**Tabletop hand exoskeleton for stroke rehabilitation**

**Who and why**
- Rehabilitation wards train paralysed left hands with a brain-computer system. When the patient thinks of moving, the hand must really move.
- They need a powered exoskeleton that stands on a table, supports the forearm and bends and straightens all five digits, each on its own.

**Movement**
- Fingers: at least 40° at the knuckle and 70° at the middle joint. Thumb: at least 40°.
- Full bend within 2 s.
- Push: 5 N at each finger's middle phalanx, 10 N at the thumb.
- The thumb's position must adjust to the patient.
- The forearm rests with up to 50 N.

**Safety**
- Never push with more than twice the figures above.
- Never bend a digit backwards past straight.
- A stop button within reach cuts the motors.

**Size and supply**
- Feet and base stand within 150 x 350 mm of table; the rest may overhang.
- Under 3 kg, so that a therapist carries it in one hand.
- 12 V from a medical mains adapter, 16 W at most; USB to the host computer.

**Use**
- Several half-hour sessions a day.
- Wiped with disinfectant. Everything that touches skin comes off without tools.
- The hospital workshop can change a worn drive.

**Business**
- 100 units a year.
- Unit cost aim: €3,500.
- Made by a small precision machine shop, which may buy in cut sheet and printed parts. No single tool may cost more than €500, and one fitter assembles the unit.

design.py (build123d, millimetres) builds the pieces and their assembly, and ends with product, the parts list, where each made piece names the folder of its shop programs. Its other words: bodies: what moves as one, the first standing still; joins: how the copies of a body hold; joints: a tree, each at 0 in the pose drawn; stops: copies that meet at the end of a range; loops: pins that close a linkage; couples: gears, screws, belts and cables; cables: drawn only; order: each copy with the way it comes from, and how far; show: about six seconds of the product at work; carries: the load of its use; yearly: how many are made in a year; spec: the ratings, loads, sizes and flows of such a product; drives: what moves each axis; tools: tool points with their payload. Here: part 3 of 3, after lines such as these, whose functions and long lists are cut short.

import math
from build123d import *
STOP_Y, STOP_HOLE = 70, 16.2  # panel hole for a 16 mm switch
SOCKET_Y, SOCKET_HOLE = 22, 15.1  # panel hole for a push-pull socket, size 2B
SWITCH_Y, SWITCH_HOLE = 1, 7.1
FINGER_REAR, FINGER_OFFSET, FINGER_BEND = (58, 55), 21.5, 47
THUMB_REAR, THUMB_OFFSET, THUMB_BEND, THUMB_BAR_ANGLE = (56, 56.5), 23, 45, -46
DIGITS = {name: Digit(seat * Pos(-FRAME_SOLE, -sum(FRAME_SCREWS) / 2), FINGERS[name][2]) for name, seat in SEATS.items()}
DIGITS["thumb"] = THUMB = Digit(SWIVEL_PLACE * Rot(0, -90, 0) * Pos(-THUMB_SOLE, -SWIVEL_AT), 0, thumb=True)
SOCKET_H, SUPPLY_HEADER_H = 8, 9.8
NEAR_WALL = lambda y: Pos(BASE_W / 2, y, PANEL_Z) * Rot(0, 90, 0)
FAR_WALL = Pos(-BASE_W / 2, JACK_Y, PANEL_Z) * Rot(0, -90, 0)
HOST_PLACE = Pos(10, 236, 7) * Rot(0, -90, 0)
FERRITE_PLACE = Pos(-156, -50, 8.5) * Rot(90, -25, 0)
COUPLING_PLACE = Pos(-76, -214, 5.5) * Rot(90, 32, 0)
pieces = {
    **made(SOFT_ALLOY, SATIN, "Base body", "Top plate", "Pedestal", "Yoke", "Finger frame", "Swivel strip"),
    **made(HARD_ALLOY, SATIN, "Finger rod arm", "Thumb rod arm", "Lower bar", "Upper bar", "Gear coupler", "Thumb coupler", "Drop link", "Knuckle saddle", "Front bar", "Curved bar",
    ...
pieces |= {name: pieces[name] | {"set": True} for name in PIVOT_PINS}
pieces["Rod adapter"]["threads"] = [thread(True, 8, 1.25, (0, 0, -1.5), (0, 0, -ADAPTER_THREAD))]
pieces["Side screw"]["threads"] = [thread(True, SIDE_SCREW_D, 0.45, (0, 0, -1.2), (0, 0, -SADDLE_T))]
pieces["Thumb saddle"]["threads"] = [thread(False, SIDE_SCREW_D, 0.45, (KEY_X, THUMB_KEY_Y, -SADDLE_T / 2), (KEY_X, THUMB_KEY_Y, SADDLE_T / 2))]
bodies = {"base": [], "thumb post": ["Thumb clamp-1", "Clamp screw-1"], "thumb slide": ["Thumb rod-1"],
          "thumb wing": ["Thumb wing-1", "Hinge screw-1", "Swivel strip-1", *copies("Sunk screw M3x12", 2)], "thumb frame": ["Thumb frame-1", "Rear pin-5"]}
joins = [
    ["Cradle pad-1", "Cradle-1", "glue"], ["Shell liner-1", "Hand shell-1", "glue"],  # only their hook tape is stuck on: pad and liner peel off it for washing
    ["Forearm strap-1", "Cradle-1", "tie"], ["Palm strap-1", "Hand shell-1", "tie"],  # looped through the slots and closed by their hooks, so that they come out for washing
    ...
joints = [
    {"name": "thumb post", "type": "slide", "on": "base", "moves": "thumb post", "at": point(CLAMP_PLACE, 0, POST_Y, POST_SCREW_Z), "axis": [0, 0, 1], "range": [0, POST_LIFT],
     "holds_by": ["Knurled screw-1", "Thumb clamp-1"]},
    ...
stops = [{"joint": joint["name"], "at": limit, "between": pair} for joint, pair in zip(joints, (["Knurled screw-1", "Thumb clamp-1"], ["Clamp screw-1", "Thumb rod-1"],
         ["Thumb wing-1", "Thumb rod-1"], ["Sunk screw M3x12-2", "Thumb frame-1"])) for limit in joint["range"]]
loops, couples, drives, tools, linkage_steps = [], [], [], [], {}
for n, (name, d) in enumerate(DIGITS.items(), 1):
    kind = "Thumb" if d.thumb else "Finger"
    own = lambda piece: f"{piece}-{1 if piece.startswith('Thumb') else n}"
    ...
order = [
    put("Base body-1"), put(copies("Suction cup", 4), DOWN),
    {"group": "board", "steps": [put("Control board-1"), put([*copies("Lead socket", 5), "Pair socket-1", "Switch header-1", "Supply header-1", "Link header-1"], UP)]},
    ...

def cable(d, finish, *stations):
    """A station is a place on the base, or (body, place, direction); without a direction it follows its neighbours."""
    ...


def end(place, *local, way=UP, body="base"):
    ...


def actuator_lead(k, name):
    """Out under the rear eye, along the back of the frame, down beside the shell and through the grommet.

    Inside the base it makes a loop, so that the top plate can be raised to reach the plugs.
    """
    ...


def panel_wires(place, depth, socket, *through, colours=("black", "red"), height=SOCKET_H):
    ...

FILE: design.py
# 12 V, 3 A from a medical mains adapter: supply lead, jack, 2 A fuse, power switch, reverse diode. The adapter and the host are left out
# Motor rail, 12 V, 0.95 A at most: through the stop button to five DRV8870 bridges, one for each actuator, each on a shunt of its own.
# Whatever the program does, a bridge chops at 0.2 A (33 N) on a finger and 0.15 A (24 N) on the thumb; left alone, the actuator would stall at 0.25 A (42 N).
# The controller reads every shunt, works out the torque from current and stroke, and backs off at the set limit: at most 1.5 times the payload.
# Logic rail, 5 V, 90 mA: a 78M05 ahead of the stop button feeds the ATmega4808, its 16 MHz crystal clock, the MAX485 and the potentiometers.
# Each actuator has one lead of five cores: two for the motor, and 5 V, wiper and ground to an analogue input. The fingers' leads are 300 long, the thumb's 400.
# A broken wiper core is pulled up to 5 V, past the stroke in use, and stops its drive.
# The controller reads the motor rail, so that releasing the stop restarts nothing. The host speaks RS-485 through the push-pull plug.
cables = [
    *[actuator_lead(k, name) for k, name in enumerate(DIGITS)],
    *panel_wires(FAR_WALL, 13, "supply", (-34, 50), colours=("red", "black"), height=SUPPLY_HEADER_H),  # red from the jack's centre pin to pin 1
    *panel_wires(NEAR_WALL(SWITCH_Y), 19.1, "switch", (30, -8), (-6, 6)),
    *panel_wires(NEAR_WALL(STOP_Y), 30, "stop", (5, 55)),
    *panel_wires(NEAR_WALL(SOCKET_Y), 22, "link", (22, 24), colours=("black", "yellow", "green")),
    cable(6, "black rubber", end(NEAR_WALL(SOCKET_Y), 0, 0, 74), (168, 36, 24), (185, 66, 12), (189, 101, 5), (186, 138, 3.2), (172, 175, 3), (145, 212, 3), (113, 233, 3.2), (63, 239, 5), end(HOST_PLACE)),
    cable(4.5, "black rubber", end(FAR_WALL, 0, 0, 30), (-116, 53, 20), (-113, 18, 4), (-131, -5, 3.5), end(FERRITE_PLACE, 0, 0, -18)),
    cable(4.5, "black rubber", end(FERRITE_PLACE, 0, 0, 18), (-166, -90, 4), (-151, -118, 2.6), (-115, -154, 2.4), end(COUPLING_PLACE)),
]


# As it is set, the thumb opposes the index and middle fingers, and their ranges overlap as those of a hand do: the strapped digits meet in a pinch, where the torque limit ends the stroke.
# For a full fist the thumb's mount is first swung up and swivelled out to its stops, which keeps the axes of thumb and index 30 apart.
def grasp(*bends):
    settings = {joint["name"]: 0 for joint in joints if "holds_by" in joint}
    return settings | {name: round(d.stroke(bend), 2) for (name, d), bend in zip(DIGITS.items(), bends)}


OPEN, PINCH, THUMB_ALONE = grasp(0, 0, 0, 0, 0), grasp(25, 30, FINGER_BEND - 2, FINGER_BEND - 2, 20), grasp(0, 0, 0, 0, THUMB_BEND - 2)
product = {
    "name": "Tabletop hand rehabilitation exoskeleton",
    "yearly": 100,
    "pieces": pieces, "bodies": bodies, "joins": joins, "joints": joints, "stops": stops, "loops": loops, "couples": couples,
    "drives": drives, "tools": tools, "cables": cables, "order": order,
    "show": [{"move": OPEN, "seconds": 0.5}, *[{"move": pose, "seconds": 1.6} for pose in (PINCH, OPEN, THUMB_ALONE, OPEN)]],
    "carries": [{"on": ["Cradle-1"], "newtons": 50}],
    "spec": {"grams": 2600, "volts": 12, "watts": 16},
}
